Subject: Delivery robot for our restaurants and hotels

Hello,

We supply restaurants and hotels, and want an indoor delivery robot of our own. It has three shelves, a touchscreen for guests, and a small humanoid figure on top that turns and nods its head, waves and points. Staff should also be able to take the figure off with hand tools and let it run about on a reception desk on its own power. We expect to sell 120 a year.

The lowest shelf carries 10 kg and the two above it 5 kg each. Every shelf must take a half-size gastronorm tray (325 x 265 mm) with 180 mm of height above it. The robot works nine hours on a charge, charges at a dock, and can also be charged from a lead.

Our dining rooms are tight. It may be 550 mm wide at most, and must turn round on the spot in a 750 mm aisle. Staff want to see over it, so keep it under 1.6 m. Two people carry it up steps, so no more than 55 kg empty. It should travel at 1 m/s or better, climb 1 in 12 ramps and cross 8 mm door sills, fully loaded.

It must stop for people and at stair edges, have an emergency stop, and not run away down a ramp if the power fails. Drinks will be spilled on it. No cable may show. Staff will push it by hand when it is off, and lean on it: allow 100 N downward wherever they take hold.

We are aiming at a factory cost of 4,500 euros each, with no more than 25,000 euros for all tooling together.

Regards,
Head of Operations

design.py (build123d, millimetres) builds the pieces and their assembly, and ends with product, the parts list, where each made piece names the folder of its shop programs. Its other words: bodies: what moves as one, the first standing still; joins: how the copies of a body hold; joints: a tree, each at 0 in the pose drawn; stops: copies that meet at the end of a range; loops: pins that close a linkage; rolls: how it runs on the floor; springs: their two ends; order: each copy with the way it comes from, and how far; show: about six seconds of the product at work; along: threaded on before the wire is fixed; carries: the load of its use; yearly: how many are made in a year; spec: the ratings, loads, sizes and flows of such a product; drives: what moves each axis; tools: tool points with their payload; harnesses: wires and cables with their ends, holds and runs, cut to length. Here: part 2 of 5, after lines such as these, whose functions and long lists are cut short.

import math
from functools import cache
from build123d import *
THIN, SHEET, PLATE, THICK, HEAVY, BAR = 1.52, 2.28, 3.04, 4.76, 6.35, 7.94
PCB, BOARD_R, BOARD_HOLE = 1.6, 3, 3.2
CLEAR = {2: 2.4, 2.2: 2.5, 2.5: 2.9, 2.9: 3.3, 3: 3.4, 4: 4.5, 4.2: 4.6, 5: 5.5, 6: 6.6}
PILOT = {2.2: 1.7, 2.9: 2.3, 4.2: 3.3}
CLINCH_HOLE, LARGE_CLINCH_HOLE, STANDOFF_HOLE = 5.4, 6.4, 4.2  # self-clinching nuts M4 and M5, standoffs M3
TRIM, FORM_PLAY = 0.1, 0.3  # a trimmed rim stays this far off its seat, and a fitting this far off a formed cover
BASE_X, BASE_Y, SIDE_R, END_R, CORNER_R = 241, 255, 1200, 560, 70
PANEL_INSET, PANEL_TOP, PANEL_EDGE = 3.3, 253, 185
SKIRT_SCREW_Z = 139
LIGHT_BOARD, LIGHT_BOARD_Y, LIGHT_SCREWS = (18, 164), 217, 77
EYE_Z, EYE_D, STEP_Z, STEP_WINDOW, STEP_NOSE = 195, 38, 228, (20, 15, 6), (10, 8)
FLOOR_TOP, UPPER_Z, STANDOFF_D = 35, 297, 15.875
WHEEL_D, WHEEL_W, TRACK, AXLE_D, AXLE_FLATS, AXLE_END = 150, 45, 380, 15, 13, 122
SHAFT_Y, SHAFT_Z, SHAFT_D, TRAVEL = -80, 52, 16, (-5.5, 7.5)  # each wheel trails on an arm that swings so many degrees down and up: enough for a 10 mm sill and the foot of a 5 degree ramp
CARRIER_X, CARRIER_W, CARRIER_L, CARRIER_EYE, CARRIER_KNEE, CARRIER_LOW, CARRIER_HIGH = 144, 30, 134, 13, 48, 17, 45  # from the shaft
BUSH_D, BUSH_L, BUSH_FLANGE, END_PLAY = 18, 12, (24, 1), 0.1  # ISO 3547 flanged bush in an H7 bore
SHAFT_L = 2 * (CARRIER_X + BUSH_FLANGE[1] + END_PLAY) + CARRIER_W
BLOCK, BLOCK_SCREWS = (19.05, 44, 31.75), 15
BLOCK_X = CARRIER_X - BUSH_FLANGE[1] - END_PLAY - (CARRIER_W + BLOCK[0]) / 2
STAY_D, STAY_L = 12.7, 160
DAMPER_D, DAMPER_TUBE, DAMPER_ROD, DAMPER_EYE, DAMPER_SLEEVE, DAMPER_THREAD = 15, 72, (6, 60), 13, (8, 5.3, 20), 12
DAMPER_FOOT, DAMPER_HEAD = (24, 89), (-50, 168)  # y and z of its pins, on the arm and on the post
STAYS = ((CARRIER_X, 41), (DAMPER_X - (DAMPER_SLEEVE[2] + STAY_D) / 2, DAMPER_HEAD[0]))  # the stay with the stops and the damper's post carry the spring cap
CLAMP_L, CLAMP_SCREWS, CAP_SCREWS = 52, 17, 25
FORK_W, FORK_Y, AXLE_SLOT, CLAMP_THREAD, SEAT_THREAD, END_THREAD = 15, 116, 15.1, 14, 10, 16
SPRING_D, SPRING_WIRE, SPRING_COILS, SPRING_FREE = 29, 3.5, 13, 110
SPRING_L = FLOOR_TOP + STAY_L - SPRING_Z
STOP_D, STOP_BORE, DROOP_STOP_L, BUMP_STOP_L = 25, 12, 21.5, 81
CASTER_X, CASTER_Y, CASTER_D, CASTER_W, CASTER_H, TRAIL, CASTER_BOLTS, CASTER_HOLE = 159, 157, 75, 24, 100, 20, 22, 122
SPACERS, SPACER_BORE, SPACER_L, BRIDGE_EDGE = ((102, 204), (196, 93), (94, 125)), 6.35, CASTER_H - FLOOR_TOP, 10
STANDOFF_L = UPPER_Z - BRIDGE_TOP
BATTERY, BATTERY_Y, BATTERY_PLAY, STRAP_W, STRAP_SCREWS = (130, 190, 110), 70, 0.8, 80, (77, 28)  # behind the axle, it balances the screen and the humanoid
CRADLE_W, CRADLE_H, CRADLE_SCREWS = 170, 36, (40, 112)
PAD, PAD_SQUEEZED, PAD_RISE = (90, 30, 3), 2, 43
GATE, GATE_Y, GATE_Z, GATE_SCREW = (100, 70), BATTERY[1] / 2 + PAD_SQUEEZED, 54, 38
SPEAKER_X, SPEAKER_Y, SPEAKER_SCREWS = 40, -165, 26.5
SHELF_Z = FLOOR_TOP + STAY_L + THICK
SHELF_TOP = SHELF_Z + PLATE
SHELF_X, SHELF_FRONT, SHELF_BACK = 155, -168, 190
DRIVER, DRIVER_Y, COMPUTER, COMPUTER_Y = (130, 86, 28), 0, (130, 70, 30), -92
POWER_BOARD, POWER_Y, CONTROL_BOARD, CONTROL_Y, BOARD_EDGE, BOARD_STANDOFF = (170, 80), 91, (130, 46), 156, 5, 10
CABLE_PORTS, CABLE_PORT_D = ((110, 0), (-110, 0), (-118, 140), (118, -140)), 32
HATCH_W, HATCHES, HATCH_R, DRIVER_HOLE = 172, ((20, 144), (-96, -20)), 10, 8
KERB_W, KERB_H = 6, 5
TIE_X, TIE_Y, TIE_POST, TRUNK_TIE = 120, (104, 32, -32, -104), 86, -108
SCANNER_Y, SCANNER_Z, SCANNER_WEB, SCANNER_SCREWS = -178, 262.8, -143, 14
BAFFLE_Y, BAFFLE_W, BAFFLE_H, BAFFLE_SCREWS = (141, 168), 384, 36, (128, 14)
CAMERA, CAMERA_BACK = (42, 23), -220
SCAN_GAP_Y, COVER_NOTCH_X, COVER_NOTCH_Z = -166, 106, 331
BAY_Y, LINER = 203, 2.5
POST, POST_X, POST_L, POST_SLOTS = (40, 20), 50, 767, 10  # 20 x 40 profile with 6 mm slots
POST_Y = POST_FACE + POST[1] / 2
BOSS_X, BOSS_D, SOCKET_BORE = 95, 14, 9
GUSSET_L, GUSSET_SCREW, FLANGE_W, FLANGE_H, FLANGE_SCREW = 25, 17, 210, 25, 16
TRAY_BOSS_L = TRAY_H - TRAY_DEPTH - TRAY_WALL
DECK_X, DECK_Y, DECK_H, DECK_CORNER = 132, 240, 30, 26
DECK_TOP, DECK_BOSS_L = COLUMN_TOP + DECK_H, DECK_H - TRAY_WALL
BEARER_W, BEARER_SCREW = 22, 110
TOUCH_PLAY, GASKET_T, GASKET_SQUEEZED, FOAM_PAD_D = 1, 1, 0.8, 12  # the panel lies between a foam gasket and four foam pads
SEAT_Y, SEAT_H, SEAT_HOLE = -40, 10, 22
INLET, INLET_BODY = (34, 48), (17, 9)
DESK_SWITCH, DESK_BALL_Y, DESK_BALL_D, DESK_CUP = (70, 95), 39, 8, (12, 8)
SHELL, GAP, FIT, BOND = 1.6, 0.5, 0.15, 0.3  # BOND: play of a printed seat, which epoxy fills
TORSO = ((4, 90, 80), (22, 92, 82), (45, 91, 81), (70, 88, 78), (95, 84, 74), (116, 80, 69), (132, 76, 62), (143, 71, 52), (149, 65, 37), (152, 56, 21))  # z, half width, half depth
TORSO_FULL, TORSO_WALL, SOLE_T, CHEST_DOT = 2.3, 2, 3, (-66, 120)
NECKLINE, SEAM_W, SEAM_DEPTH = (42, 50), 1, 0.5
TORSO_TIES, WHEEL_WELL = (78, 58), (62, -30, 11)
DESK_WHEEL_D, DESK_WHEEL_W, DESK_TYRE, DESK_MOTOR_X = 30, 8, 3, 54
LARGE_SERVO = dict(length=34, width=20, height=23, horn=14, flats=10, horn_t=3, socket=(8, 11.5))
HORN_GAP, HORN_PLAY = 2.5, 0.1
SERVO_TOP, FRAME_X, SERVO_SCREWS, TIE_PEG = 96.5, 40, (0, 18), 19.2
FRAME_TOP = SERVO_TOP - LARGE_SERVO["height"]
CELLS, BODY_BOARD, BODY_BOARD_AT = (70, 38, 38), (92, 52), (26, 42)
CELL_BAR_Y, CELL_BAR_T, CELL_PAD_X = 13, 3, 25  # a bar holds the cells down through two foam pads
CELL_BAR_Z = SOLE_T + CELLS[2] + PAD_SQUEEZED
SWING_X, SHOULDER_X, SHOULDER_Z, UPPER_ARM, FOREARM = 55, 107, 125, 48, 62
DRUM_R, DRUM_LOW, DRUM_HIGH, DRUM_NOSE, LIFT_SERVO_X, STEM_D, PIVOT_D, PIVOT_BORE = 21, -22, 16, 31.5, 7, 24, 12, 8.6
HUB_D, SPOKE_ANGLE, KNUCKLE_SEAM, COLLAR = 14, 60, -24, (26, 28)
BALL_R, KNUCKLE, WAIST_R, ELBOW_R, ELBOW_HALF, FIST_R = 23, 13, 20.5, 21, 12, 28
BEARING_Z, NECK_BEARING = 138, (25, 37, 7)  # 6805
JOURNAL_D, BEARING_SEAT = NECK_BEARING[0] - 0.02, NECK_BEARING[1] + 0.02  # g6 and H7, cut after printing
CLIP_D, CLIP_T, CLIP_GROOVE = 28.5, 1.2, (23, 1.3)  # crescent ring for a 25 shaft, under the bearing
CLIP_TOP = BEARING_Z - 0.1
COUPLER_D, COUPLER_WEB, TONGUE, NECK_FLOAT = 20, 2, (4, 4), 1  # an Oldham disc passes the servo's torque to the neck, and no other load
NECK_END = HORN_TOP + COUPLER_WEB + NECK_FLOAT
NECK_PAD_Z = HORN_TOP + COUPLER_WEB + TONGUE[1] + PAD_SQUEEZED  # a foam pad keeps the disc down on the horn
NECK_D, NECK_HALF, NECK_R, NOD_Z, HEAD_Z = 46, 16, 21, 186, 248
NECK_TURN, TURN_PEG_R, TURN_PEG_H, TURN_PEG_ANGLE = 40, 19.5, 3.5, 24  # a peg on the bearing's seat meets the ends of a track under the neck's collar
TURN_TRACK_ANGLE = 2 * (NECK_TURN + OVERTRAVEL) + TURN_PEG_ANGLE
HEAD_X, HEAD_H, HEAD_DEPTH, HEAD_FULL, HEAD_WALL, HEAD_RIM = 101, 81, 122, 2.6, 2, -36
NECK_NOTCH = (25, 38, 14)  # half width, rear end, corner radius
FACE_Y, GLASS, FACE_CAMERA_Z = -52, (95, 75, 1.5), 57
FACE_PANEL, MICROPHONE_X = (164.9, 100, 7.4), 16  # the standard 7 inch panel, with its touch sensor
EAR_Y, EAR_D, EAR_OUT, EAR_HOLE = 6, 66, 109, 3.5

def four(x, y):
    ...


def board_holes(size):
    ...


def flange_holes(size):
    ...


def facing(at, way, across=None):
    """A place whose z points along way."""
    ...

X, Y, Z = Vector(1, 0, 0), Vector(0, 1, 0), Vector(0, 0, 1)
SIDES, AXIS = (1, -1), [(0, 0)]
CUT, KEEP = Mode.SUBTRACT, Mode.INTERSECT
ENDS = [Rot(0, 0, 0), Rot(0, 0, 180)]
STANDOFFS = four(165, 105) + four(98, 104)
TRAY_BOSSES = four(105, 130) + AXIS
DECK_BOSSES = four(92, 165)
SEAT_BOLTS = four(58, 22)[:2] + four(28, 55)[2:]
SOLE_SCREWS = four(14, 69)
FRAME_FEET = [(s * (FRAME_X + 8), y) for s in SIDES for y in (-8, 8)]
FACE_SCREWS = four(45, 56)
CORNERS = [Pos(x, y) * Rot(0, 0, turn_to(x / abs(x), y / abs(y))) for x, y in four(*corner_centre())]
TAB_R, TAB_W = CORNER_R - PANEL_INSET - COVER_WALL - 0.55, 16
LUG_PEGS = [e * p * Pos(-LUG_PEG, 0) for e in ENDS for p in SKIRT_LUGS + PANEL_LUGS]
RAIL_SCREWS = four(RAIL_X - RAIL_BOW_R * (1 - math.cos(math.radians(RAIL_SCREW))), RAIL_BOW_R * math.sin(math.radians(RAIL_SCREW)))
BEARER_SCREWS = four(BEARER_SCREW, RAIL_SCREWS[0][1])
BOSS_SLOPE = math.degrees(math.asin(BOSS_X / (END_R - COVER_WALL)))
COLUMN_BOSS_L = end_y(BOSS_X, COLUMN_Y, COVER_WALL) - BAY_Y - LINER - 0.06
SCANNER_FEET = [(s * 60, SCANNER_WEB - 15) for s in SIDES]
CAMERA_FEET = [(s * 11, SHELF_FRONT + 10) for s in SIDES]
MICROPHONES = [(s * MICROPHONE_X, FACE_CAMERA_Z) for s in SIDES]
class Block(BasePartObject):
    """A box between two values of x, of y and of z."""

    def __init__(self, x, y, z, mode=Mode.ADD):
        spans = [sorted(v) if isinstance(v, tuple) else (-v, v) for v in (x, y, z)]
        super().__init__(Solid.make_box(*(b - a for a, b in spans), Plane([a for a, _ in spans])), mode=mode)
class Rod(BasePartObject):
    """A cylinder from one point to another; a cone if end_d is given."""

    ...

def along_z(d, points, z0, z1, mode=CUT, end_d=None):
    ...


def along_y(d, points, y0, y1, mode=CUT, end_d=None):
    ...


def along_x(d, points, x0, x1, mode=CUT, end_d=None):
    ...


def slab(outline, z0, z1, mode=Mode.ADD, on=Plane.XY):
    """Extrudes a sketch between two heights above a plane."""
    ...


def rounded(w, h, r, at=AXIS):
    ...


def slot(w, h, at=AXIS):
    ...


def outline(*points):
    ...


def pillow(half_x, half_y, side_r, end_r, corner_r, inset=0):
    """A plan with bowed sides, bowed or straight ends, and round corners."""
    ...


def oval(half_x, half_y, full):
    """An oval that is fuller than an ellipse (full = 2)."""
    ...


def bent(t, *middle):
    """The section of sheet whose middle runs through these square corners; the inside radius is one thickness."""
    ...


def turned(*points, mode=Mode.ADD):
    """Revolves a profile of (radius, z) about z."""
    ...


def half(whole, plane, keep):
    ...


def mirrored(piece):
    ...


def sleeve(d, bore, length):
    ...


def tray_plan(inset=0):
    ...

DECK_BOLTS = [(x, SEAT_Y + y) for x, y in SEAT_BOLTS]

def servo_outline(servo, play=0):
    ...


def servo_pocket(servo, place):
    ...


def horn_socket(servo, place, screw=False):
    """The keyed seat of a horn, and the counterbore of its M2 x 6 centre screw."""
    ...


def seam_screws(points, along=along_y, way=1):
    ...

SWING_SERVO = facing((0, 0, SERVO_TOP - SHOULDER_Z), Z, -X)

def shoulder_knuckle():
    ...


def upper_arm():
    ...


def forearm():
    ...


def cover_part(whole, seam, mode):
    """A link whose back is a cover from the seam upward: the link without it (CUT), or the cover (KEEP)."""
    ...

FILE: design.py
def knuckle_part(mode):
    """Hub, spoke and collar stay whole on the front (CUT); the back (KEEP) only covers the servo."""
    with BuildPart() as part:
        add(shoulder_knuckle())
        Block((KNUCKLE_SEAM, 40), (0, 40), 40, mode)
    return part.part


def make_left_knuckle_front():
    return knuckle_part(CUT)


def make_left_knuckle_back():
    return knuckle_part(KEEP)


def make_right_knuckle_front():
    return mirrored(make_left_knuckle_front())


def make_right_knuckle_back():
    return mirrored(make_left_knuckle_back())


def make_upper_arm_front():
    return half(upper_arm(), Plane.XZ, Keep.TOP)


def make_upper_arm_back():
    return half(upper_arm(), Plane.XZ, Keep.BOTTOM)


def make_forearm_drive_half():
    return half(forearm(), Plane.YZ, Keep.TOP)


def make_forearm_idler_half():
    return half(forearm(), Plane.YZ, Keep.BOTTOM)


# Humanoid: torso

SWING = (-85, 5)


@cache
def torso_body(wall=0):
    """The torso's outside; with wall, the room inside it, which is open below."""
    rows = []
    for k, (z, x, y) in enumerate(TORSO):
        (z0, x0, y0), (z1, x1, y1) = TORSO[max(k - 1, 0)], TORSO[min(k + 1, len(TORSO) - 1)]
        lean = math.atan2((x0 + y0 - x1 - y1) / 2, z1 - z0)
        rows.append(Plane.XY.offset(z - wall * (math.sin(lean) if k else 0.25)) * oval(x - wall * math.cos(lean), y - wall * math.cos(lean), TORSO_FULL))
    with BuildPart() as part:
        loft(rows)
    return part.part


def shoulder_bay(grow):
    """The room that the left drum and shoulder sweep as they swing forward."""
    reach, r = SHOULDER_X - SWING_X, DRUM_R + 0.8 + grow
    with BuildPart() as part:
        with BuildSketch(Plane.XY.offset(SHOULDER_Z + DRUM_LOW - 0.6 - grow)):
            with Locations((SWING_X + 40, -8)):
                RectangleRounded(80 + 2 * r, 16 + 2 * r, r)
        extrude(amount=DRUM_HIGH - DRUM_LOW + 1.2 + 2 * grow)
        with BuildSketch(Plane.XZ):
            with Locations((SHOULDER_X, SHOULDER_Z)):
                Circle(BALL_R + 0.8 + grow)
        revolve(axis=Axis((SWING_X, 0, 0), -Z), revolution_arc=-SWING[0])
        with Locations(Pos(SWING_X, 0, SHOULDER_Z) * Rot(0, 0, SWING[0]) * Pos(reach, 0)):
            Sphere(BALL_R + 1.6 + grow)
    return part.part


@cache
def torso():
    ties = [(s * TORSO_TIES[0], TORSO_TIES[1]) for s in SIDES]
    pivots, switch = [(s * SWING_X, 0) for s in SIDES], [(0, DESK_SWITCH[1])]
    bay, lining = shoulder_bay(0), shoulder_bay(SHELL)
    with BuildPart() as room:
        add(torso_body(TORSO_WALL))
        add([lining, mirrored(lining)], mode=CUT)
        along_y(10, ties, -100, 100)
        along_y(25, switch, DESK_SWITCH[0] - TORSO_WALL, 100)
        along_y(12, [(0, CHEST_DOT[1])], CHEST_DOT[0] + TORSO_WALL, -100)
        for x, y in SOLE_SCREWS:
            Block((x - 4.5, x + 4.5), (y - math.copysign(4.5, y), 2 * y), (0, 14), CUT)
    with BuildPart() as neckline:
        slab(oval(*NECKLINE, TORSO_FULL), 135, 160)
        slab(oval(NECKLINE[0] - SEAM_W, NECKLINE[1] - SEAM_W, TORSO_FULL), 135, 160, CUT)
        add(Pos(0, 0, -SEAM_DEPTH) * torso_body(), mode=CUT)
    with BuildPart() as part:
        add(torso_body())
        add([room.part, neckline.part], mode=CUT)
        add([bay, mirrored(bay)], mode=CUT)
        along_z(8, SOLE_SCREWS, SOLE_T, 6, Mode.ADD)
        along_z(PILOT[2.9], SOLE_SCREWS, 0, 12)
        along_z(NECK_D + 2, AXIS, 140, 160)
        along_z(PIVOT_D + GAP, pivots, SHOULDER_Z, SHOULDER_Z + DRUM_HIGH + 3)
        along_z(19, pivots, SHOULDER_Z, SERVO_TOP)
        along_y(PILOT[2.9], ties, 0, -9)
        along_y(CLEAR[2.9], ties, 0, 2.5)
        along_y(6.6, ties, 2.5, 100)
        along_y(20, switch, DESK_SWITCH[0], 100)
        along_y(16.3, switch, 60, 100)
        along_y(8, [(0, CHEST_DOT[1])], CHEST_DOT[0], -100)
        along_y(2.5, [(x, z) for x in (-10, -5, 0, 5, 10) for z in (19, 24, 29)], 60, 100)  # speaker grille
    return part.part


def make_chest_shell():
    return half(torso(), Plane.XZ, Keep.TOP)


def make_back_shell():
    return half(torso(), Plane.XZ, Keep.BOTTOM)


def wheel_wells(z0, z1):
    slab(rounded(DESK_WHEEL_W + 3, DESK_WHEEL_D + 2, 2, [(s * WHEEL_WELL[0], WHEEL_WELL[1]) for s in SIDES]), z0, z1, CUT)


def make_seat():
    with BuildPart() as part:
        loft([oval(91, 81, TORSO_FULL), Plane.XY.offset(SEAT_H) * oval(88, 78, TORSO_FULL)])
        slab(oval(85, 75, TORSO_FULL), 0, SEAT_H - 2, CUT)
        along_z(14, SEAT_BOLTS, 0, SEAT_H, Mode.ADD)
        along_z(CLEAR[4], SEAT_BOLTS, 0, SEAT_H)
        along_z(SEAT_HOLE, [INLET, (0, DESK_BALL_Y)], 0, SEAT_H)
        along_z(7, SOLE_SCREWS + FRAME_FEET, 1, SEAT_H)  # room for screw heads
        wheel_wells(0, SEAT_H)
    return part.part


MOTOR_SCREWS = [(DESK_MOTOR_X - 12, WHEEL_WELL[1] + s * 10) for s in SIDES]
VOICE = facing((0, 60, 23), Y, X)


def make_sole():
    y, z = WHEEL_WELL[1:]
    with BuildPart() as part:
        slab(oval(88, 78, TORSO_FULL), 0, SOLE_T)
        Block(CELLS[0] / 2 + 2, CELLS[1] / 2 + 2, (SOLE_T, 9))
        Block(CELLS[0] / 2 + GAP, CELLS[1] / 2 + GAP, (SOLE_T, 9), CUT)
        for s in SIDES:  # beds of the two wheel motors
            Block((s * (DESK_MOTOR_X - 16), s * (DESK_MOTOR_X + 2)), (y - 14, y + 14), (SOLE_T, z + 5))
            Block((s * (DESK_MOTOR_X - 26), s * (DESK_MOTOR_X - 16)), (y - 2, y + 2), (SOLE_T, z - 2))
            Block((s * (DESK_MOTOR_X - 24 - FIT), s * (DESK_MOTOR_X + FIT)), (y - 6 - FIT, y + 6 + FIT), (z - 5, 30), CUT)
            Block((s * DESK_MOTOR_X, s * (DESK_MOTOR_X + 3)), (y - 2.5, y + 2.5), (z - 2.5, 30), CUT)
            along_z(PILOT[2.2], [(s * u, v) for u, v in MOTOR_SCREWS], z - 4, z + 5)
        Block(20, (52, 62), (SOLE_T, VOICE.position.Z))
        with Locations(VOICE):
            along_z(36 + 2 * FIT, AXIS, -5 - FIT, FIT)
            along_z(31, AXIS, -9, 3)
        along_z(DESK_CUP[0] + 5, [(0, DESK_BALL_Y)], SOLE_T, DESK_CUP[1], Mode.ADD)
        along_z(DESK_CUP[0] + BOND, [(0, DESK_BALL_Y)], 0, DESK_CUP[1] - 2)
        along_z(11, SEAT_BOLTS, SOLE_T, 11, Mode.ADD)
        along_z(5, SEAT_BOLTS, 0, 9.5)  # for heat-set inserts M4
        along_z(CLEAR[2.9], SOLE_SCREWS + FRAME_FEET, 0, SOLE_T)
        slab(rounded(INLET_BODY[0] + 2 * FIT, INLET_BODY[1] + 2 * FIT, 0.5, [INLET]), 0, SOLE_T, CUT)
        wheel_wells(0, SOLE_T)
    return part.part


def make_motor_cap():
    with BuildPart() as part:
        slab(rounded(8, 28, 2), 0, 2.5)
        along_z(CLEAR[2.2], [(0, 10), (0, -10)], 0, 2.5)
    return part.part


def d_shaft():
    with BuildSketch() as sketch:
        Circle((3 + BOND) / 2)
        with Locations((0, 2 + BOND / 2)):
            Rectangle(4, 2, mode=CUT)
    return sketch.sketch


DESK_RIM_R = (DESK_WHEEL_D - DESK_TYRE) / 2


def make_desk_tyre():
    with BuildPart() as part:
        Torus(DESK_RIM_R, DESK_TYRE / 2)
    return part.part


def make_desk_wheel():
    with BuildPart() as part:
        Cylinder(DESK_RIM_R, DESK_WHEEL_W)
        chamfer(part.edges().filter_by(GeomType.CIRCLE), 1.2)
        Torus(DESK_RIM_R + 0.4, DESK_TYRE / 2 + 0.1, mode=CUT)  # the groove stretches the tyre
        with PolarLocations(7.5, 6):
            Cylinder(2.2, DESK_WHEEL_W, mode=CUT)
        slab(d_shaft(), -DESK_WHEEL_W / 2, DESK_WHEEL_W / 2, CUT)  # the N20's 3 mm D shaft
    return part.part


BODY_SERVOS = [Pos(SWING_X, 0, SHOULDER_Z) * SWING_SERVO, ENDS[1] * Pos(SWING_X, 0, SHOULDER_Z) * SWING_SERVO, Pos(0, 0, SERVO_TOP)]
SERVO_FEET = [p * Pos(x, 0, -LARGE_SERVO["height"] - 3) * Rot(180, 0, 0) for p in BODY_SERVOS for x in SERVO_SCREWS]
BODY_BOARD_HOLES = [(x, BODY_BOARD_AT[1] + z) for x, z in board_holes(BODY_BOARD)]


def turn_sector(inside_r, outside_r, z0, z1, angle, mode=Mode.ADD):
    """The peg or the track of the neck's stop; its middle lies at the front."""
    section = outline((inside_r, z0), (outside_r, z0), (outside_r, z1), (inside_r, z1))
    revolve(Rot(0, 0, -90 - angle / 2) * (Plane.XZ * section), Axis.Z, angle, mode=mode)


def make_body_frame():
    outside, width = NECK_BEARING[1:]
    with BuildPart() as part:
        Block(SWING_X + 12, 12, (FRAME_TOP - 3, FRAME_TOP + 3))
        Block(FRAME_X + 3, (0, 22), (FRAME_TOP - 3, FRAME_TOP))
        Block(FRAME_X + 3, (-32, 0), (FRAME_TOP - 3, FRAME_TOP + 3))
        for s in SIDES:
            Block((s * FRAME_X, s * (FRAME_X + 3)), (-14, 22), (SOLE_T, FRAME_TOP))
            Block((s * FRAME_X, s * (FRAME_X + 12)), 12.5, (SOLE_T, 13))
        Block(FRAME_X, (CELL_BAR_Y - FOAM_PAD_D / 2, CELL_BAR_Y + FOAM_PAD_D / 2), (CELL_BAR_Z, CELL_BAR_Z + CELL_BAR_T))  # holds the cells down
        Block(20, (-22, -19), (FRAME_TOP, BEARING_Z + width))
        for s in SIDES:
            Block((s * 17, s * 20), (-32, -11), (FRAME_TOP, BEARING_Z + width))
        Block(20, (-22, 0), (BEARING_Z - 2, BEARING_Z + width))
        along_z(outside + 6, AXIS, BEARING_Z - 2, BEARING_Z + width, Mode.ADD)
        turn_sector(TURN_PEG_R, NECK_D / 2, BEARING_Z, BEARING_Z + width + TURN_PEG_H, TURN_PEG_ANGLE)
        along_z(BEARING_SEAT, AXIS, BEARING_Z, BEARING_Z + width)
        along_z(BEARING_SEAT, AXIS, BEARING_Z + width - 0.5, BEARING_Z + width, end_d=outside + 1)
        along_z(outside - 3.5, AXIS, BEARING_Z - 2, BEARING_Z)
        Block(CLIP_D / 2 + 2, (0, 30), (BEARING_Z - 2, BEARING_Z), CUT)  # the neck's clip is pushed in here
        along_z(3.6, [(s * TIE_PEG, 0) for s in SIDES], BEARING_Z - 15, BEARING_Z - 1, Mode.ADD)  # the arms' leads are tied to these
        along_z(PILOT[2.9], FRAME_FEET, SOLE_T, 13)
        along_y(8, BODY_BOARD_HOLES, 14, BODY_BOARD_AT[0], Mode.ADD)
        along_y(PILOT[2.9], BODY_BOARD_HOLES, 16, BODY_BOARD_AT[0])
        for place in BODY_SERVOS:
            slab(servo_outline(LARGE_SERVO, FIT), -LARGE_SERVO["height"], 0, CUT, Plane(place))
        with Locations(*SERVO_FEET):
            along_z(CLEAR[2], AXIS, 0, -3)
            along_z(5, AXIS, 0, 80)
    return part.part


# Humanoid: neck and head

NOD_SERVO = facing((NECK_HALF - SHELL - FIT, 0, NOD_Z), X, -Z)
NECK_SEAM = 153
NECK_SCREWS = [(10, NOD_Z + 14.5), (-10, NOD_Z + 14.5), (-11, NECK_SEAM + 4.5)]


def neck_column(wall=0):
    with BuildPart() as part:
        slab(slot(2 * (NECK_R - wall), 200, [(0, NOD_Z + NECK_R - wall - 100)]), wall - NECK_HALF, NECK_HALF - wall, on=Plane.YZ)
        along_z(NECK_D - 2 * wall, AXIS, BEARING_Z + NECK_BEARING[2] + 1 + wall, 300, KEEP)
    return part.part


@cache
def neck():
    bore, width = JOURNAL_D, NECK_BEARING[2]
    shoulder, floor = BEARING_Z + width, NECK_PAD_Z + 1.5
    track_r, track_h = TURN_PEG_R - GAP, TURN_PEG_H + GAP
    with BuildPart() as room:
        add(neck_column(SHELL))
        for x in ((10, 20), (-6.5, -20)):
            Block(x, 30, (NOD_Z - 27, 300), CUT)
        along_y(7.4, NECK_SCREWS, -30, 30)
        add(Pos(0, 0, shoulder) * sleeve(NECK_D, 2 * (track_r - SHELL), track_h + SHELL), mode=CUT)  # the wall behind the stop's track
    with BuildPart() as part:
        turned((0, NECK_END), (11.5, NECK_END), (12, NECK_END + 0.5), (12, BEARING_Z - 4.5), (bore / 2, BEARING_Z - 3.5), (bore / 2, shoulder), (14.2, shoulder), (14.2, shoulder + 1),
               (NECK_D / 2, shoulder + 1), (NECK_D / 2, NECK_SEAM), (0, NECK_SEAM))
        add(neck_column())
        along_x(10, [(0, NOD_Z)], -NECK_HALF, -NECK_HALF - 5, Mode.ADD)
        add(room.part, mode=CUT)
        turn_sector(track_r, NECK_D, shoulder, shoulder + track_h, TURN_TRACK_ANGLE, CUT)
        along_z(19, AXIS, floor, NECK_SEAM)
        Block(8, (0, 20), (floor + 0.5, BEARING_Z - 5), CUT)  # the leads go in here
        Block(TONGUE[0] / 2 + HORN_PLAY, 20, (NECK_END, NECK_PAD_Z), CUT)
        along_z(FOAM_PAD_D + GAP, AXIS, NECK_END, NECK_PAD_Z)
        add(Pos(0, 0, CLIP_TOP - CLIP_GROOVE[1]) * sleeve(CLIP_D, *CLIP_GROOVE), mode=CUT)
        along_z(10, AXIS, NOD_Z, 300)
        Block((0.5, 3.5), (1 - NECK_R, 5 - NECK_R), (NOD_Z - 14, NOD_Z - 2))  # bridge for a cable tie
        Block((0, 4), (SHELL - NECK_R, 3.4 - NECK_R), (NOD_Z - 11, NOD_Z - 5), CUT)
        servo_pocket(LARGE_SERVO, NOD_SERVO)
        seam_screws(NECK_SCREWS)
    return part.part


def make_neck():
    return cover_part(neck(), NECK_SEAM, CUT)


def make_neck_cover():
    return cover_part(neck(), NECK_SEAM, KEEP)


def make_neck_coupler():
    """It lies on the horn and slides along its flats; its tongue slides across them, and up and down, in the neck."""
    with BuildPart() as part:
        Block(TONGUE[0] / 2, COUPLER_D / 2, (COUPLER_WEB, COUPLER_WEB + TONGUE[1]))
        chamfer(part.edges().filter_by(Axis.Y).group_by(Axis.Z)[-1], 0.5)
        Block(COUPLER_D / 2, COUPLER_D / 2, (-LARGE_SERVO["horn_t"], COUPLER_WEB))
        along_z(COUPLER_D, AXIS, -10, 10, KEEP)
        Block(COUPLER_D, LARGE_SERVO["flats"] / 2 + HORN_PLAY, (-10, 0), CUT)
    return part.part


def head_section(y, half_x, half_z):
    return Plane.XZ.offset(-y) * oval(half_x, half_z, HEAD_FULL)


@cache
def head_body(wall=0):
    """The back of the head, about the head's middle; it runs on a little past the rim."""
    shape = ((-0.1, 1.008), (0.1, 0.992), (0.3, 0.97), (0.48, 0.935), (0.64, 0.87), (0.78, 0.765), (0.89, 0.615), (0.958, 0.44), (0.99, 0.26), (1, 0.1))  # depth, size
    rows = []
    for k, (t, size) in enumerate(shape):
        (t0, s0), (t1, s1) = shape[max(k - 1, 0)], shape[min(k + 1, len(shape) - 1)]
        lean = math.atan2((s0 - s1) * (HEAD_X + HEAD_H) / 2, (t1 - t0) * HEAD_DEPTH)
        rows.append(head_section(HEAD_RIM + t * HEAD_DEPTH - wall * math.sin(lean), HEAD_X * size - wall * math.cos(lean), HEAD_H * size - wall * math.cos(lean)))
    with BuildPart() as part:
        loft(rows)
    return part.part


def neck_notch():
    return rounded(2 * NECK_NOTCH[0], 120, NECK_NOTCH[2], [(0, NECK_NOTCH[1] - 60)])


def make_head_shell():
    with BuildPart() as part:
        add(head_body())
        add(head_body(HEAD_WALL), mode=CUT)
        Block(200, (-100, HEAD_RIM + TRIM), 200, CUT)
        slab(neck_notch(), -100, -40, CUT)
        along_x(EAR_HOLE, [(EAR_Y, 0)], -200, 200)
    return part.part


EAR_DISH, EAR_SEAT, EAR_BORE = EAR_OUT - 2, EAR_OUT - 7.5, 6.4


def make_ear():
    with BuildPart() as part:
        along_x(EAR_D, [(EAR_Y, 0)], 80, EAR_OUT, Mode.ADD)
        fillet(part.edges().sort_by(Axis.X)[-1], 7)
        add(head_body(-FORM_PLAY), mode=CUT)
        along_x(36, [(EAR_Y, 0)], EAR_DISH, EAR_OUT, end_d=42)
        along_x(EAR_BORE, [(EAR_Y, 0)], EAR_SEAT, EAR_OUT)
        along_x(CLEAR[2.9], [(EAR_Y, 0)], 80, EAR_OUT)
    return part.part


def make_ear_plug():
    with BuildPart() as part:
        Rod(EAR_BORE + 0.6, (0, 0, -3), (0, 0, 0))
    return part.part


PANEL_FRONT, FRAME_FLOOR = FACE_Y + GLASS[2] + 0.1, FACE_Y + GLASS[2] + 2  # a film of clear adhesive makes the glass the panel's touch lens
PANEL_BACK = PANEL_FRONT + FACE_PANEL[2]


def make_face_frame():
    x, z = FACE_PANEL[0] / 2 + BOND, FACE_PANEL[1] / 2 + BOND
    with BuildPart() as part:
        loft([head_section(HEAD_RIM, HEAD_X - 1, HEAD_H - 1), head_section(HEAD_RIM - 10, HEAD_X - 1.7, HEAD_H - 1.7), head_section(FACE_Y, GLASS[0] + 2.5, GLASS[1] + 2.5)])
        slab(oval(HEAD_X - 3, HEAD_H - 3, HEAD_FULL), -HEAD_RIM - 4, -HEAD_RIM, on=Plane.XZ)  # lip in the head shell
        loft([head_section(HEAD_RIM + 5, HEAD_X - 4.5, HEAD_H - 4.5), head_section(FRAME_FLOOR, HEAD_X - 5, HEAD_H - 5)], mode=CUT)
        slab(oval(GLASS[0] + 0.3, GLASS[1] + 0.3, HEAD_FULL), -FACE_Y - GLASS[2], -FACE_Y, CUT, Plane.XZ)
        for u, v in FACE_SCREWS:
            Block((u - 5, u + 5), (FRAME_FLOOR, PANEL_BACK + 3), (0, v + math.copysign(4.5, v)))
        Block(x + 2, (FRAME_FLOOR, PANEL_BACK - 1), 20)
        Block(x, (FACE_Y + GLASS[2], 0), z, CUT)
        along_y(PILOT[2.9], FACE_SCREWS, FRAME_FLOOR, PANEL_BACK + 3)
        along_y(6, [(0, FACE_CAMERA_Z)], FACE_Y, FRAME_FLOOR)
        along_y(2.5, MICROPHONES, FACE_Y, FRAME_FLOOR)
        Block(NECK_NOTCH[0], (HEAD_RIM, 0), (-100, -50), CUT)
    return part.part


def make_face_glass():
    with BuildPart() as part:
        slab(oval(GLASS[0], GLASS[1], HEAD_FULL), 0, GLASS[2])
        along_z(1.5, MICROPHONES, 0, GLASS[2])
    return part.part


YOKE_BACK = PANEL_BACK + 5.5


def head_yoke():
    """Clamps the face display, reaches back to the nod axis and out to the ear."""
    axis, cheek, (x, z) = NOD_Z - HEAD_Z, NECK_HALF + GAP, FACE_SCREWS[0]
    with BuildPart() as part:
        slab(outline((x - 5, YOKE_BACK - 1), (x + 22, YOKE_BACK - 1), (89, EAR_Y - 7), (89, EAR_Y + 7), (81, EAR_Y + 7)), -2, 2)
        along_x(16, [(EAR_Y, 0)], 85, 110, Mode.ADD)
        add(head_body(HEAD_WALL + 0.05), mode=KEEP)
        Block((x - 5, x + 5), (PANEL_BACK, YOKE_BACK), FACE_PANEL[1] / 2 - 1)
        Block((x - 5, x + 5), (PANEL_BACK + 3, YOKE_BACK), z + 4.5)
        Block((x - 5, x - 2), (YOKE_BACK, YOKE_BACK + 8), z - 6)
        Block((cheek, x - 5), (PANEL_BACK + 3, YOKE_BACK + 8), (axis - 4, axis + 19))
        Block((x - 6, x - 2), (PANEL_BACK + 3, YOKE_BACK + 8), (6 - z, axis + 19))
        Block((cheek, cheek + 5), (YOKE_BACK, 0), (axis - 4, axis + 10))
        along_x(24, [(0, axis)], cheek, cheek + 6.5, Mode.ADD)
        along_y(CLEAR[2.9], [(x, z), (x, -z)], PANEL_BACK, YOKE_BACK)
        along_x(PILOT[2.9], [(EAR_Y, 0)], 86.5, 110)
    return part.part


def make_drive_yoke():
    with BuildPart() as part:
        add(head_yoke())
        horn_socket(LARGE_SERVO, Pos(0, 0, -HEAD_Z) * NOD_SERVO, screw=True)
    return part.part


def make_idler_yoke():
    with BuildPart() as part:
        add(mirrored(head_yoke()))
        along_x(10.4, [(0, NOD_Z - HEAD_Z)], 0, -30)
    return part.part


# Chassis and frame. Sheet pieces lie on z = 0.

CASTERS = four(CASTER_X, CASTER_Y)
BRIDGE_FEET = [p for spacer in SPACERS for p in four(*spacer)]
STAY_FEET = [(s * x, y) for s in SIDES for x, y in STAYS]
DAMPER_PIN = (DAMPER_FOOT[0] - SHAFT_Y, DAMPER_FOOT[1] - SHAFT_Z)
DAMPER_L = math.dist(DAMPER_FOOT, DAMPER_HEAD)
BLOCK_FEET = [(x, SHAFT_Y + y) for x, y in four(BLOCK_X, BLOCK_SCREWS)]
CRADLE_FEET = [(x, BATTERY_Y + y) for x, y in four(*CRADLE_SCREWS)]
SPEAKERS = [(s * SPEAKER_X, SPEAKER_Y) for s in SIDES]
SPEAKER_FEET = [(x + u, y + v) for x, y in SPEAKERS for u, v in four(SPEAKER_SCREWS, SPEAKER_SCREWS)]
GATE_HOLES = [(s * GATE_SCREW, 0) for s in SIDES]
SHELF_SCREWS = four(CARRIER_X, CAP_SCREWS)
DRIVER_FEET = [(x, DRIVER_Y + y) for x, y in flange_holes(DRIVER)]
COMPUTER_FEET = [(x, COMPUTER_Y + y) for x, y in flange_holes(COMPUTER)]
BOARD_FEET = [(x, at + y) for size, at in ((POWER_BOARD, POWER_Y), (CONTROL_BOARD, CONTROL_Y)) for x, y in board_holes(size)]
DRIVER_HOLES = [(x, y) for x, y in COMPUTER_FEET + BOARD_FEET if not HATCHES[1][0] < y < HATCHES[0][1]]
BAFFLES = [e * Pos(0, -y, UPPER_Z - THIN) for e, y in zip(ENDS, BAFFLE_Y)]
BAFFLE_FEET = [p * Pos(s * BAFFLE_SCREWS[0], BAFFLE_SCREWS[1]) for p in BAFFLES for s in SIDES]
POST_FEET = four(POST_X - POST_SLOTS, POST_Y) + four(POST_X + POST_SLOTS, POST_Y)
GUSSET_FEET = four(POST_X - POST_SLOTS, BAY_Y - GUSSET_SCREW) + four(POST_X + POST_SLOTS, BAY_Y - GUSSET_SCREW)
TIE_SLOTS = [(side * TIE_X + s * 4.5, y) for side in SIDES for y in TIE_Y for s in SIDES]
TIE_POSTS = [(s * TIE_POST, 0) for s in SIDES]
REAR_CAMERA_FEET = [(x, -y) for x, y in CAMERA_FEET]
SHELF_NUTS = DRIVER_FEET + COMPUTER_FEET + TIE_POSTS + REAR_CAMERA_FEET


def plan(places):
    return [(p.position.X, p.position.Y) for p in places]

def make_floor_plate():
    with BuildPart() as part:
        slab(pillow(BASE_X, BASE_Y, SIDE_R, END_R, CORNER_R, PANEL_INSET + FORM_PLAY), 0, HEAVY)
        slab(rounded(WHEEL_W + 12, WHEEL_D + 4, 6, [(s * TRACK / 2, 0) for s in SIDES]), 0, HEAVY, CUT)
        slab(rounded(2 * (CARRIER_X - AXLE_END) + 8, CLAMP_L + 2, 4, [(s * CARRIER_X, 0) for s in SIDES]), 0, HEAVY, CUT)  # clamp and motor come out downward
        slab(slot(7, 40, [(x + 14 * k, y) for x, y in SPEAKERS for k in (-1, 0, 1)]), 0, HEAVY, CUT)
        along_z(CASTER_HOLE, CASTERS, 0, HEAVY)
        along_z(CLEAR[6], STAY_FEET + BLOCK_FEET, 0, HEAVY)
        along_z(CLEAR[4], CRADLE_FEET, 0, HEAVY)
        along_z(6, BRIDGE_FEET, 0, HEAVY)  # M6
        along_z(5, plan(LUG_PEGS), 0, HEAVY)  # M5
        along_z(3, SPEAKER_FEET, 0, HEAVY)  # M3
    return part.part


def hat(t, span, height, length, width, on=Plane.XZ):
    """A hat section with its crown on z = 0, span and height inside."""
    x, low = span / 2 + t / 2, t / 2 - height
    slab(bent(t, (-length / 2, low), (-x, low), (-x, t / 2), (x, t / 2), (x, low), (length / 2, low)), -width / 2, width / 2, on=on)


def make_caster_bridge():
    """It stands on three spacers, with a caster under it and two standoffs on it; turned over, it serves the next corner."""
    holes = [(x - CASTER_X, y - CASTER_Y) for x, y in (*SPACERS, *STANDOFFS[::4])]
    (x0, x1), (y0, y1) = ((min(v) - BRIDGE_EDGE, max(v) + BRIDGE_EDGE) for v in zip(*holes))
    with BuildPart() as part:
        slab(outline((x0, y0), (x1, y0), (x1, CASTER_BOLTS + BRIDGE_EDGE), (holes[0][0], y1), (x0, y1)), 0, HEAVY)
        fillet(part.edges().filter_by(Axis.Z), BRIDGE_EDGE)
        along_z(CLEAR[6], holes, 0, HEAVY)
        along_z(5, four(CASTER_BOLTS, CASTER_BOLTS), 0, HEAVY)  # M5
    return part.part


def make_bridge_spacer():
    with BuildPart() as part:
        Rod(STANDOFF_D, (0, 0, 0), (0, 0, SPACER_L))
        chamfer(part.edges().filter_by(GeomType.CIRCLE), 0.5)
        along_z(SPACER_BORE, AXIS, 0, SPACER_L)
    return part.part


def make_battery_strap():
    with BuildPart() as part:
        hat(THIN, BATTERY[0] + 2 * BATTERY_PLAY, BATTERY[2] + BATTERY_PLAY, CRADLE_W, STRAP_W)
        along_z(CLEAR[4], four(*STRAP_SCREWS), -BATTERY[2] - BATTERY_PLAY, 0)
    return part.part


def make_battery_cradle():
    """The battery slides off it at the rear, between the casters and under the camera."""
    with BuildPart() as part:
        hat(SHEET, 2 * (GATE_Y - SHEET), CRADLE_H, 2 * CRADLE_SCREWS[1] + 18, CRADLE_W, Plane.YZ)
        along_z(CLINCH_HOLE, four(*STRAP_SCREWS) + four(*CRADLE_SCREWS), -CRADLE_H, SHEET)
        along_y(CLINCH_HOLE, [(x, GATE_Z - FLOOR_TOP - CRADLE_H) for x, _ in GATE_HOLES], -GATE_Y, GATE_Y)
    return part.part


def make_battery_gate():
    with BuildPart() as part:
        slab(rounded(*GATE, 6, [(0, GATE[1] / 2 - 9)]), 0, PLATE)
        along_z(CLEAR[4], GATE_HOLES, 0, PLATE)
    return part.part


def make_battery_pad():
    with BuildPart() as part:
        slab(rounded(*PAD[:2], 4), 0, PAD[2])
    return part.part


def tap_ends(length):
    with Locations(Pos(), facing((0, 0, length), -Z)):
        along_z(6, AXIS, 0, END_THREAD)  # M6
        along_z(5, AXIS, 0, END_THREAD + 3)


def tapped_bar(d, length):
    with BuildPart() as part:
        Rod(d, (0, 0, 0), (0, 0, length))
        chamfer(part.edges().filter_by(GeomType.CIRCLE), 0.5)
        tap_ends(length)
    return part.part


def make_standoff():
    return tapped_bar(STANDOFF_D, STANDOFF_L)


def make_spring_stay():
    return tapped_bar(STAY_D, STAY_L)


def make_damper_post():
    with BuildPart() as part:
        Block(STAY_D / 2, STAY_D / 2, (0, STAY_L))
        tap_ends(STAY_L)
        along_x(5, [(0, DAMPER_HEAD[1] - FLOOR_TOP)], -STAY_D, STAY_D)  # M5
    return part.part


CLAMP_HOLES = [(0, s * CLAMP_SCREWS) for s in SIDES]
BLOCK_HOLES = [(0, s * BLOCK_SCREWS) for s in SIDES]
SLOT_DEPTH = WHEEL_D / 2 + AXLE_FLATS / 2 - SHAFT_Z - CARRIER_LOW
BLOCK_BORE_Z = SHAFT_Z - FLOOR_TOP


def carrier_outline():
    """The trailing arm from the side, about its shaft."""
    r = CARRIER_EYE
    with BuildSketch() as sketch:
        add(outline((-r, -r), (10, -r), (CARRIER_KNEE, CARRIER_LOW), (CARRIER_L, CARRIER_LOW), (CARRIER_L, CARRIER_HIGH), (CARRIER_KNEE, CARRIER_HIGH), (-r, 8)))
        fillet(sketch.vertices().filter_by_position(Axis.X, -r - 1, CARRIER_KNEE + 1), 12)
        fillet(sketch.vertices().group_by(Axis.X)[-1], 2)
    return sketch.sketch


def make_wheel_carrier():
    with BuildPart() as part:
        slab(carrier_outline(), -CARRIER_W / 2, CARRIER_W / 2, on=Plane.YZ)
        along_x(BUSH_D, AXIS, -CARRIER_W / 2, CARRIER_W / 2)
        for s in SIDES:
            along_x(BUSH_D, AXIS, s * (CARRIER_W / 2 - 0.5), s * CARRIER_W / 2, end_d=BUSH_D + 1)
        slab(slot(FORK_W, 60 + FORK_W, [(0, FORK_Y + 30)]), 0, CARRIER_HIGH, CUT)  # the tail forks round a stay, between the stops
        with Locations((0, -SHAFT_Y, CARRIER_LOW)):
            Block(CARRIER_W, AXLE_SLOT / 2, (0, SLOT_DEPTH), CUT)
            along_z(6, CLAMP_HOLES, 0, CLAMP_THREAD)  # M6
            along_z(5, CLAMP_HOLES, 0, CLAMP_THREAD + 3)
        along_z(4, [(0, -SHAFT_Y)], CARRIER_HIGH, CARRIER_HIGH - SEAT_THREAD)  # M4
        along_z(3.3, [(0, -SHAFT_Y)], CARRIER_HIGH, CARRIER_LOW)
        along_x(4.2, [DAMPER_PIN], -CARRIER_W / 2, CARRIER_W / 2)
        for s in SIDES:  # M5 for the damper, from both faces, so that the arm serves either side
            along_x(5, [DAMPER_PIN], s * CARRIER_W / 2, s * (CARRIER_W / 2 - DAMPER_THREAD))
    return part.part


def make_pivot_block():
    with BuildPart() as part:
        Block(BLOCK[0] / 2, BLOCK[1] / 2, (0, BLOCK[2]))
        along_x(SHAFT_D, [(0, BLOCK_BORE_Z)], -BLOCK[0], BLOCK[0])  # H7
        chamfer(part.edges().filter_by(GeomType.CIRCLE), 0.4)
        along_z(6, BLOCK_HOLES, 0, CLAMP_THREAD)  # M6
        along_z(5, BLOCK_HOLES, 0, CLAMP_THREAD + 3)
        along_z(5, AXIS, BLOCK_BORE_Z, BLOCK[2])  # M5
    return part.part


def make_axle_clamp():
    with BuildPart() as part:
        slab(rounded(CARRIER_W, CLAMP_L, 4), 0, BAR)
        along_z(CLEAR[6], CLAMP_HOLES, 0, BAR)
    return part.part


def make_spring_seat():
    return sleeve(SPRING_D - 2 * SPRING_WIRE - 1, CLEAR[4], BAR)


def make_spring_cap():
    (_, back), (x, front) = STAYS
    outside = CARRIER_X + CARRIER_W / 2
    with BuildPart() as part:
        Block((outside - CARRIER_W, outside), (front - 10, back + 13), (0, THICK))
        Block((x - 10, outside), (front - 10, front + 10), (0, THICK))
        fillet(part.edges().filter_by(Axis.Z), 4)
        along_z(CLEAR[6], STAYS, 0, THICK)
        along_z(4, [(CARRIER_X, k * CAP_SCREWS) for k in (-1, 0, 1)], 0, THICK)  # M4
    return part.part


def make_spring():  # a coil, drawn as its envelope
    return sleeve(SPRING_D, SPRING_D - 2 * SPRING_WIRE, SPRING_L)


def make_droop_stop():
    return sleeve(STOP_D, STOP_BORE, DROOP_STOP_L)


def make_bump_stop():
    return sleeve(STOP_D, STOP_BORE, BUMP_STOP_L)


def make_electronics_shelf():
    tab = TAB_R - PLATE / 2
    with BuildPart() as arm:  # reaches into a corner, where a skirt and a panel are screwed to it
        slab(bent(PLATE, (0, PLATE / 2), (tab, PLATE / 2), (tab, SKIRT_SCREW_Z - SHELF_Z - 9)), -TAB_W / 2, TAB_W / 2, on=Plane.XZ)
        slab(outline((-34, -22), (tab - 22, -TAB_W / 2), (tab - 22, TAB_W / 2), (-34, 22)), 0, PLATE)
        along_x(CLINCH_HOLE, [(0, SKIRT_SCREW_Z - SHELF_Z)], tab - 3, tab + 3)
    with BuildPart() as part:
        slab(rounded(2 * SHELF_X, SHELF_BACK - SHELF_FRONT, 5, [(0, (SHELF_BACK + SHELF_FRONT) / 2)]), 0, PLATE)
        with Locations(*CORNERS):
            add(arm.part)
        along_z(STANDOFF_D + 1, STANDOFFS[4:], 0, PLATE)
        along_z(13, STAY_FEET, 0, PLATE)
        along_z(CABLE_PORT_D, CABLE_PORTS, 0, PLATE)
        along_z(CLINCH_HOLE, SHELF_NUTS, 0, PLATE)
        along_z(STANDOFF_HOLE, BOARD_FEET, 0, PLATE)
        along_z(CLEAR[4], SHELF_SCREWS + SCANNER_FEET + CAMERA_FEET, 0, PLATE)
        slab(slot(3.5, 8, TIE_SLOTS), 0, PLATE, CUT)  # bridges for cable ties
    return part.part


def make_scanner_bracket():
    web, foot = SCANNER_WEB - SHEET / 2, SHELF_TOP - SCANNER_Z + SHEET
    with BuildPart() as part:
        slab(pillow(BASE_X, BASE_Y, SIDE_R, END_R, CORNER_R, 21), 0, SHEET)
        Block(300, (SCAN_GAP_Y - 1, 300), (0, SHEET), CUT)
        Block(170, (SCAN_GAP_Y - 2, SCANNER_WEB - 8), (0, SHEET))
        slab(bent(SHEET, (web - 20, SHEET / 2), (web, SHEET / 2), (web, foot + SHEET / 2), (web - 22, foot + SHEET / 2)), -75, 75, on=Plane.YZ)
        slab(rounded(70, 24, 6, [(0, foot / 2)]), -web - 3, -web + 3, CUT, Plane.XZ)
        along_z(14, [(0, SCANNER_Y)], 0, SHEET)
        along_z(CLEAR[3], [(s * SCANNER_SCREWS, SCANNER_Y) for s in SIDES], 0, SHEET)
        along_z(CLINCH_HOLE, SCANNER_FEET + CAMERA_FEET, foot, foot + SHEET)
    return part.part


CAMERA_SCREWS = [(s * 10, EYE_Z - 14) for s in SIDES]


def make_camera_bracket():
    y, z = CAMERA_BACK + SHEET / 2, SHELF_Z - SHEET
    with BuildPart() as part:
        slab(bent(SHEET, (SHELF_FRONT + 20, SHEET / 2), (y, SHEET / 2), (y, EYE_Z - 22 - z)), -CAMERA[0] / 2, CAMERA[0] / 2, on=Plane.YZ)
        along_z(CLEAR[4], CAMERA_FEET, 0, SHEET)
        along_y(CLEAR[3], [(u, v - z) for u, v in CAMERA_SCREWS], y - 3, y + 3)
    return part.part


def make_upper_plate():
    with BuildPart() as part:
        slab(rounded(364, 2 * BAY_Y - 14, 36), 0, BAR)
        slab(rounded(2 * POST_X + POST[0] + 4, 2 * POST_Y + POST[1], 3), 0, BAR)
        for y0, y1 in HATCHES:  # boards, driver and computer come out through these
            slab(rounded(HATCH_W, y1 - y0, HATCH_R, [(0, (y0 + y1) / 2)]), 0, BAR, CUT)
        along_z(DRIVER_HOLE, DRIVER_HOLES, 0, BAR)  # for a screwdriver
        along_z(CLEAR[5], [(s * 6, TRUNK_TIE) for s in SIDES], 0, BAR)  # for a cable tie
        along_z(CLEAR[6], STANDOFFS, 0, BAR)
        along_z(CLEAR[5], POST_FEET, 0, BAR)
        along_z(CLEAR[4], plan(BAFFLE_FEET), 0, BAR)
        along_z(5, GUSSET_FEET, 0, BAR)  # M5
        along_z(4, TRAY_BOSSES, 0, BAR)  # M4
    return part.part


def make_hatch_kerb():
    """A lip round both hatches: what gets past the cover's seals runs off the upper plate's edge, clear of the boards."""
    length = 2 * HATCHES[0][1]
    with BuildPart() as part:
        slab(rounded(HATCH_W + 2 * KERB_W, length + 2 * KERB_W, HATCH_R + KERB_W), 0, KERB_H)
        slab(rounded(HATCH_W, length, HATCH_R), 0, KERB_H, CUT)
    return part.part


def make_vent_baffle():
    with BuildPart() as part:
        slab(bent(THIN, (23, THIN / 2), (THIN / 2, THIN / 2), (THIN / 2, THIN - BAFFLE_H)), -BAFFLE_W / 2, BAFFLE_W / 2, on=Plane.YZ)
        slab(slot(5, 20, [(14 * k, -19) for k in range(-9, 10)]), -3, 1, CUT, Plane.XZ)
        along_z(CLINCH_HOLE, [(s * BAFFLE_SCREWS[0], BAFFLE_SCREWS[1]) for s in SIDES], 0, THIN)
    return part.part


T_SLOT = ((3.1, 1), (3.1, -1.8), (5.5, -1.8), (5.5, -3.6), (3, -6.1))


def post_section():
    mouths = [Pos(s * POST_SLOTS, 0) * Rot(0, 0, a) * Pos(0, POST[1] / 2) for s in SIDES for a in (0, 180, -90 * s)]
    groove = outline(*T_SLOT, *[(-x, y) for x, y in T_SLOT[::-1]])
    with BuildSketch() as sketch:
        RectangleRounded(*POST, 1.5)
        with Locations(*mouths):
            add(groove, mode=CUT)
        with GridLocations(2 * POST_SLOTS, 1, 2, 1):
            Circle(2.1, mode=CUT)
        RectangleRounded(5.6, 16, 1, mode=CUT)
    return sketch.sketch


def make_post():
    with BuildPart() as part:
        slab(post_section(), 0, POST_L)
        along_z(5, [(s * POST_SLOTS, 0) for s in SIDES], 0, END_THREAD)  # M5
    return part.part


def make_post_gusset():
    holes = [(s * POST_SLOTS, GUSSET_SCREW) for s in SIDES]
    with BuildPart() as part:
        slab(bent(SHEET, (GUSSET_L, SHEET / 2), (SHEET / 2, SHEET / 2), (SHEET / 2, GUSSET_L)), -POST[0] / 2, POST[0] / 2, on=Plane.YZ)
        along_z(CLEAR[5], holes, 0, SHEET)
        along_y(CLEAR[5], holes, 0, SHEET)
    return part.part


def carrier_flanges():
    """Trims a carrier's plate short of the columns, and turns down the two flanges that are screwed to them."""
    y, z = BAY_Y - SHEET / 2, SHEET - FLANGE_SCREW
    Block(300, BAY_Y - 3 * SHEET, (0, SHEET), KEEP)
    slab(bent(SHEET, (-y, SHEET - FLANGE_H), (-y, SHEET / 2), (y, SHEET / 2), (y, SHEET - FLANGE_H)), -FLANGE_W / 2, FLANGE_W / 2, on=Plane.YZ)
    along_y(CLEAR[5], [(s * (POST_X + POST_SLOTS), z) for s in SIDES], -BAY_Y, BAY_Y)
    along_y(CLEAR[4.2], [(s * BOSS_X, z) for s in SIDES], -BAY_Y, BAY_Y)


def make_tray_carrier():
    with BuildPart() as part:
        slab(tray_plan(1.5), 0, SHEET)
        carrier_flanges()
        along_z(CLEAR[4.2], TRAY_BOSSES, 0, SHEET)
    return part.part


def make_deck_carrier():
    with BuildPart() as part:
        slab(pillow(DECK_X, DECK_Y, 2 * SIDE_R, END_R, DECK_CORNER, 1), 0, SHEET)
        carrier_flanges()
        along_z(CLEAR[4.2], DECK_BOSSES, 0, SHEET)
        along_z(CLEAR[4], DECK_BOLTS, 0, SHEET)
        along_z(LARGE_CLINCH_HOLE, BEARER_SCREWS, 0, SHEET)
    return part.part


def make_rail_bearer():
    x = RAIL_SCREWS[0][0]
    with BuildPart() as part:
        slab(slot(2 * x + 18, BEARER_W), 0, BAR)
        along_z(CLEAR[4], [(s * x, 0) for s in SIDES], 0, BAR)
        along_z(CLEAR[5], [(s * BEARER_SCREW, 0) for s in SIDES], 0, BAR)
    return part.part


def make_tray_boss():
    return sleeve(BOSS_D + 6, PILOT[4.2], TRAY_BOSS_L)


def make_tray_socket():
    return sleeve(BOSS_D + 6, SOCKET_BORE, TRAY_BOSS_L)


def make_deck_boss():
    return sleeve(BOSS_D, PILOT[4.2], DECK_BOSS_L)


def make_deck_prop():
    with BuildPart() as part:
        Rod(BOSS_D, (0, 0, 0), (0, 0, DECK_BOSS_L))
    return part.part


def make_seat_spacer():
    return sleeve(BOSS_D, CLEAR[4], DECK_BOSS_L)


def make_column_boss():
    with BuildPart() as part:
        add(sleeve(BOSS_D, PILOT[4.2], 30))
        split(bisect_by=Plane(Pos(0, 0, COLUMN_BOSS_L) * Rot(0, BOSS_SLOPE, 0)), keep=Keep.BOTTOM)
    return part.part


def bare_board(size, holes):
    with BuildPart() as part:
        slab(rounded(*size, BOARD_R), 0, PCB)
        along_z(BOARD_HOLE, holes, 0, PCB)
    return part.part


LIGHT_HOLES = [(0, s * LIGHT_SCREWS) for s in SIDES]


def make_power_board():
    return bare_board(POWER_BOARD, board_holes(POWER_BOARD))


def make_control_board():
    return bare_board(CONTROL_BOARD, board_holes(CONTROL_BOARD))


def make_light_board():
    return bare_board(LIGHT_BOARD, LIGHT_HOLES)


def make_body_board():
    return bare_board(BODY_BOARD, board_holes(BODY_BOARD))


# Bought units

# Sockets of the driver and the computer, all on top: x, y, plug, width, depth
DRIVER_SOCKETS = {"supply": (-20, 31, "XT60", 16, 8.6), "can": (20, 34, "JST PH 4", 10.2, 4.9), "left motor": (46, 14, "MR30", 12.2, 6), "left sensor": (46, -12, "JST PH 7", 16.2, 4.9),
                  "right motor": (-46, 14, "MR30", 12.2, 6), "right sensor": (-46, -12, "JST PH 7", 16.2, 4.9)}
COMPUTER_SOCKETS = {"supply": (50, 22, "JST XH 2", 7.7, 6.1), "serial": (-50, 22, "JST PH 3", 8.2, 4.9), "screen": (0, 24, "JST PH 5", 12.2, 4.9), "scanner": (0, -8, "JST ZH 4", 7.9, 3.8),
                    "camera": (-42, -12, "JST PH 4", 10.2, 4.9), "rear camera": (-28, 22, "JST PH 4", 10.2, 4.9), "audio": (46, -14, "JST XH 4", 12.7, 6.1)}


def flanged_box(size, sockets):
    with BuildPart() as part:
        slab(rounded(*size[:2], 3), 0, size[2])
        slab(rounded(size[0] + 28, size[1] - 10, 4), 0, 2)
        slab(rounded(size[0] - 20, 2, 0.5, [(0, z) for z in (8, 13, 18)]), size[1] / 2 - 2, size[1] / 2, CUT, Plane.XZ)
        along_z(CLEAR[4], flange_holes(size), 0, 2)
        for x, y, plug, w, d in sockets.values():
            Block((x - w / 2, x + w / 2), (y - d / 2, y + d / 2), (size[2] - 8.2, size[2]), CUT)
            if plug == "XT60":
                along_z(4, [(x + s * 3.6, y) for s in SIDES], size[2] - 9, size[2] - 0.5, Mode.ADD)
    return part.part


def make_motor_driver():
    return flanged_box(DRIVER, DRIVER_SOCKETS)


def make_computer():
    return flanged_box(COMPUTER, COMPUTER_SOCKETS)


RIM_D, STATOR_D = 124, 106


def make_hub_stator():
    """z runs outward from the robot's middle."""
    shoulder = CARRIER_X + CARRIER_W / 2
    with BuildPart() as part:
        Rod(AXLE_D, (0, 0, AXLE_END), (0, 0, shoulder))
        Block(AXLE_FLATS / 2, 10, (0, 300), KEEP)
        Rod(24, (0, 0, shoulder), (0, 0, TRACK / 2 + 17))
        Rod(STATOR_D, (0, 0, TRACK / 2 - 12), (0, 0, TRACK / 2 + 12))
        along_z(8, AXIS, AXLE_END, AXLE_END + 2)
    return part.part


def make_hub_rotor():
    with BuildPart() as part:
        along_z(RIM_D, AXIS, (TRACK - WHEEL_W) / 2, (TRACK + WHEEL_W) / 2, Mode.ADD)
        for s in SIDES:
            face = (TRACK + s * WHEEL_W) / 2
            turned((22, face), (26, face - 3 * s), (50, face - 3 * s), (54, face), mode=CUT)
        along_z(24.1, AXIS, 0, TRACK / 2 + 17.1)
        along_z(STATOR_D + 1, AXIS, TRACK / 2 - 12.5, TRACK / 2 + 12.5)
    return part.part


def make_tyre():
    with BuildPart() as part:
        along_z(WHEEL_D, AXIS, (TRACK - WHEEL_W) / 2, (TRACK + WHEEL_W) / 2, Mode.ADD)
        fillet(part.edges().filter_by(GeomType.CIRCLE), 6)
        with Locations((0, 0, TRACK / 2 - 7), (0, 0, TRACK / 2 + 7)):
            Torus(WHEEL_D / 2, 1.5, mode=CUT)
        along_z(RIM_D, AXIS, 0, 300)
    return part.part


def make_pivot_shaft():
    return tapped_bar(SHAFT_D - 0.012, SHAFT_L)


def make_pivot_bush():
    with BuildPart() as part:
        along_z(BUSH_D + 0.04, AXIS, BUSH_FLANGE[1] - BUSH_L, 0, Mode.ADD)
        chamfer(part.edges().sort_by(Axis.Z)[0], 0.4)
        along_z(BUSH_FLANGE[0], AXIS, 0, BUSH_FLANGE[1], Mode.ADD)
        along_z(SHAFT_D + 0.05, AXIS, -BUSH_L, BUSH_L)
    return part.part


def make_pivot_washer():
    return sleeve(22, CLEAR[6], 2)


def damper_eye(z):
    half_width = DAMPER_SLEEVE[2] / 2 - END_PLAY
    along_x(DAMPER_EYE, [(0, z)], -half_width, half_width, Mode.ADD)
    along_x(DAMPER_SLEEVE[0] + 0.1, [(0, z)], -half_width, half_width)


def make_damper_tube():
    """z runs from the upper eye to the lower."""
    with BuildPart() as part:
        turned((0, 0), (4, 0), (4, 8), (DAMPER_D / 2, 10), (DAMPER_D / 2, DAMPER_TUBE - 1), (DAMPER_D / 2 - 1, DAMPER_TUBE), (0, DAMPER_TUBE))
        along_z(DAMPER_ROD[0] + 0.1, AXIS, 30, DAMPER_TUBE)
        damper_eye(0)
    return part.part


def make_damper_rod():
    with BuildPart() as part:
        Rod(DAMPER_ROD[0], (0, 0, DAMPER_L - DAMPER_ROD[1]), (0, 0, DAMPER_L))
        damper_eye(DAMPER_L)
    return part.part


def make_damper_sleeve():
    return sleeve(*DAMPER_SLEEVE)


def make_caster_plate():
    with BuildPart() as part:
        slab(rounded(60, 60, 6), CASTER_H - 2.5, CASTER_H)
        along_z(46, AXIS, CASTER_H - 8, CASTER_H, Mode.ADD)
        along_z(10, AXIS, CASTER_H - 15, CASTER_H, Mode.ADD)
        along_z(CLEAR[5], four(CASTER_BOLTS, CASTER_BOLTS), 0, CASTER_H)
    return part.part


def make_caster_fork():
    crown, axle, side = CASTER_H - 15, CASTER_D / 2, CASTER_W / 2
    with BuildPart() as part:
        slab(outline((-17, crown + 2), (17, crown + 2), (TRAIL + 9, axle + 4), (TRAIL + 7, axle - 8), (TRAIL - 8, axle - 8)), -side - 3, side + 3, on=Plane.YZ)
        Block(side + 0.2, 50, (0, crown), CUT)
        along_z(48, AXIS, crown, CASTER_H - 8.05, Mode.ADD)
        along_z(10.1, AXIS, crown, CASTER_H)
        along_x(8, [(TRAIL, axle)], -side - 4, side + 4, Mode.ADD)
    return part.part
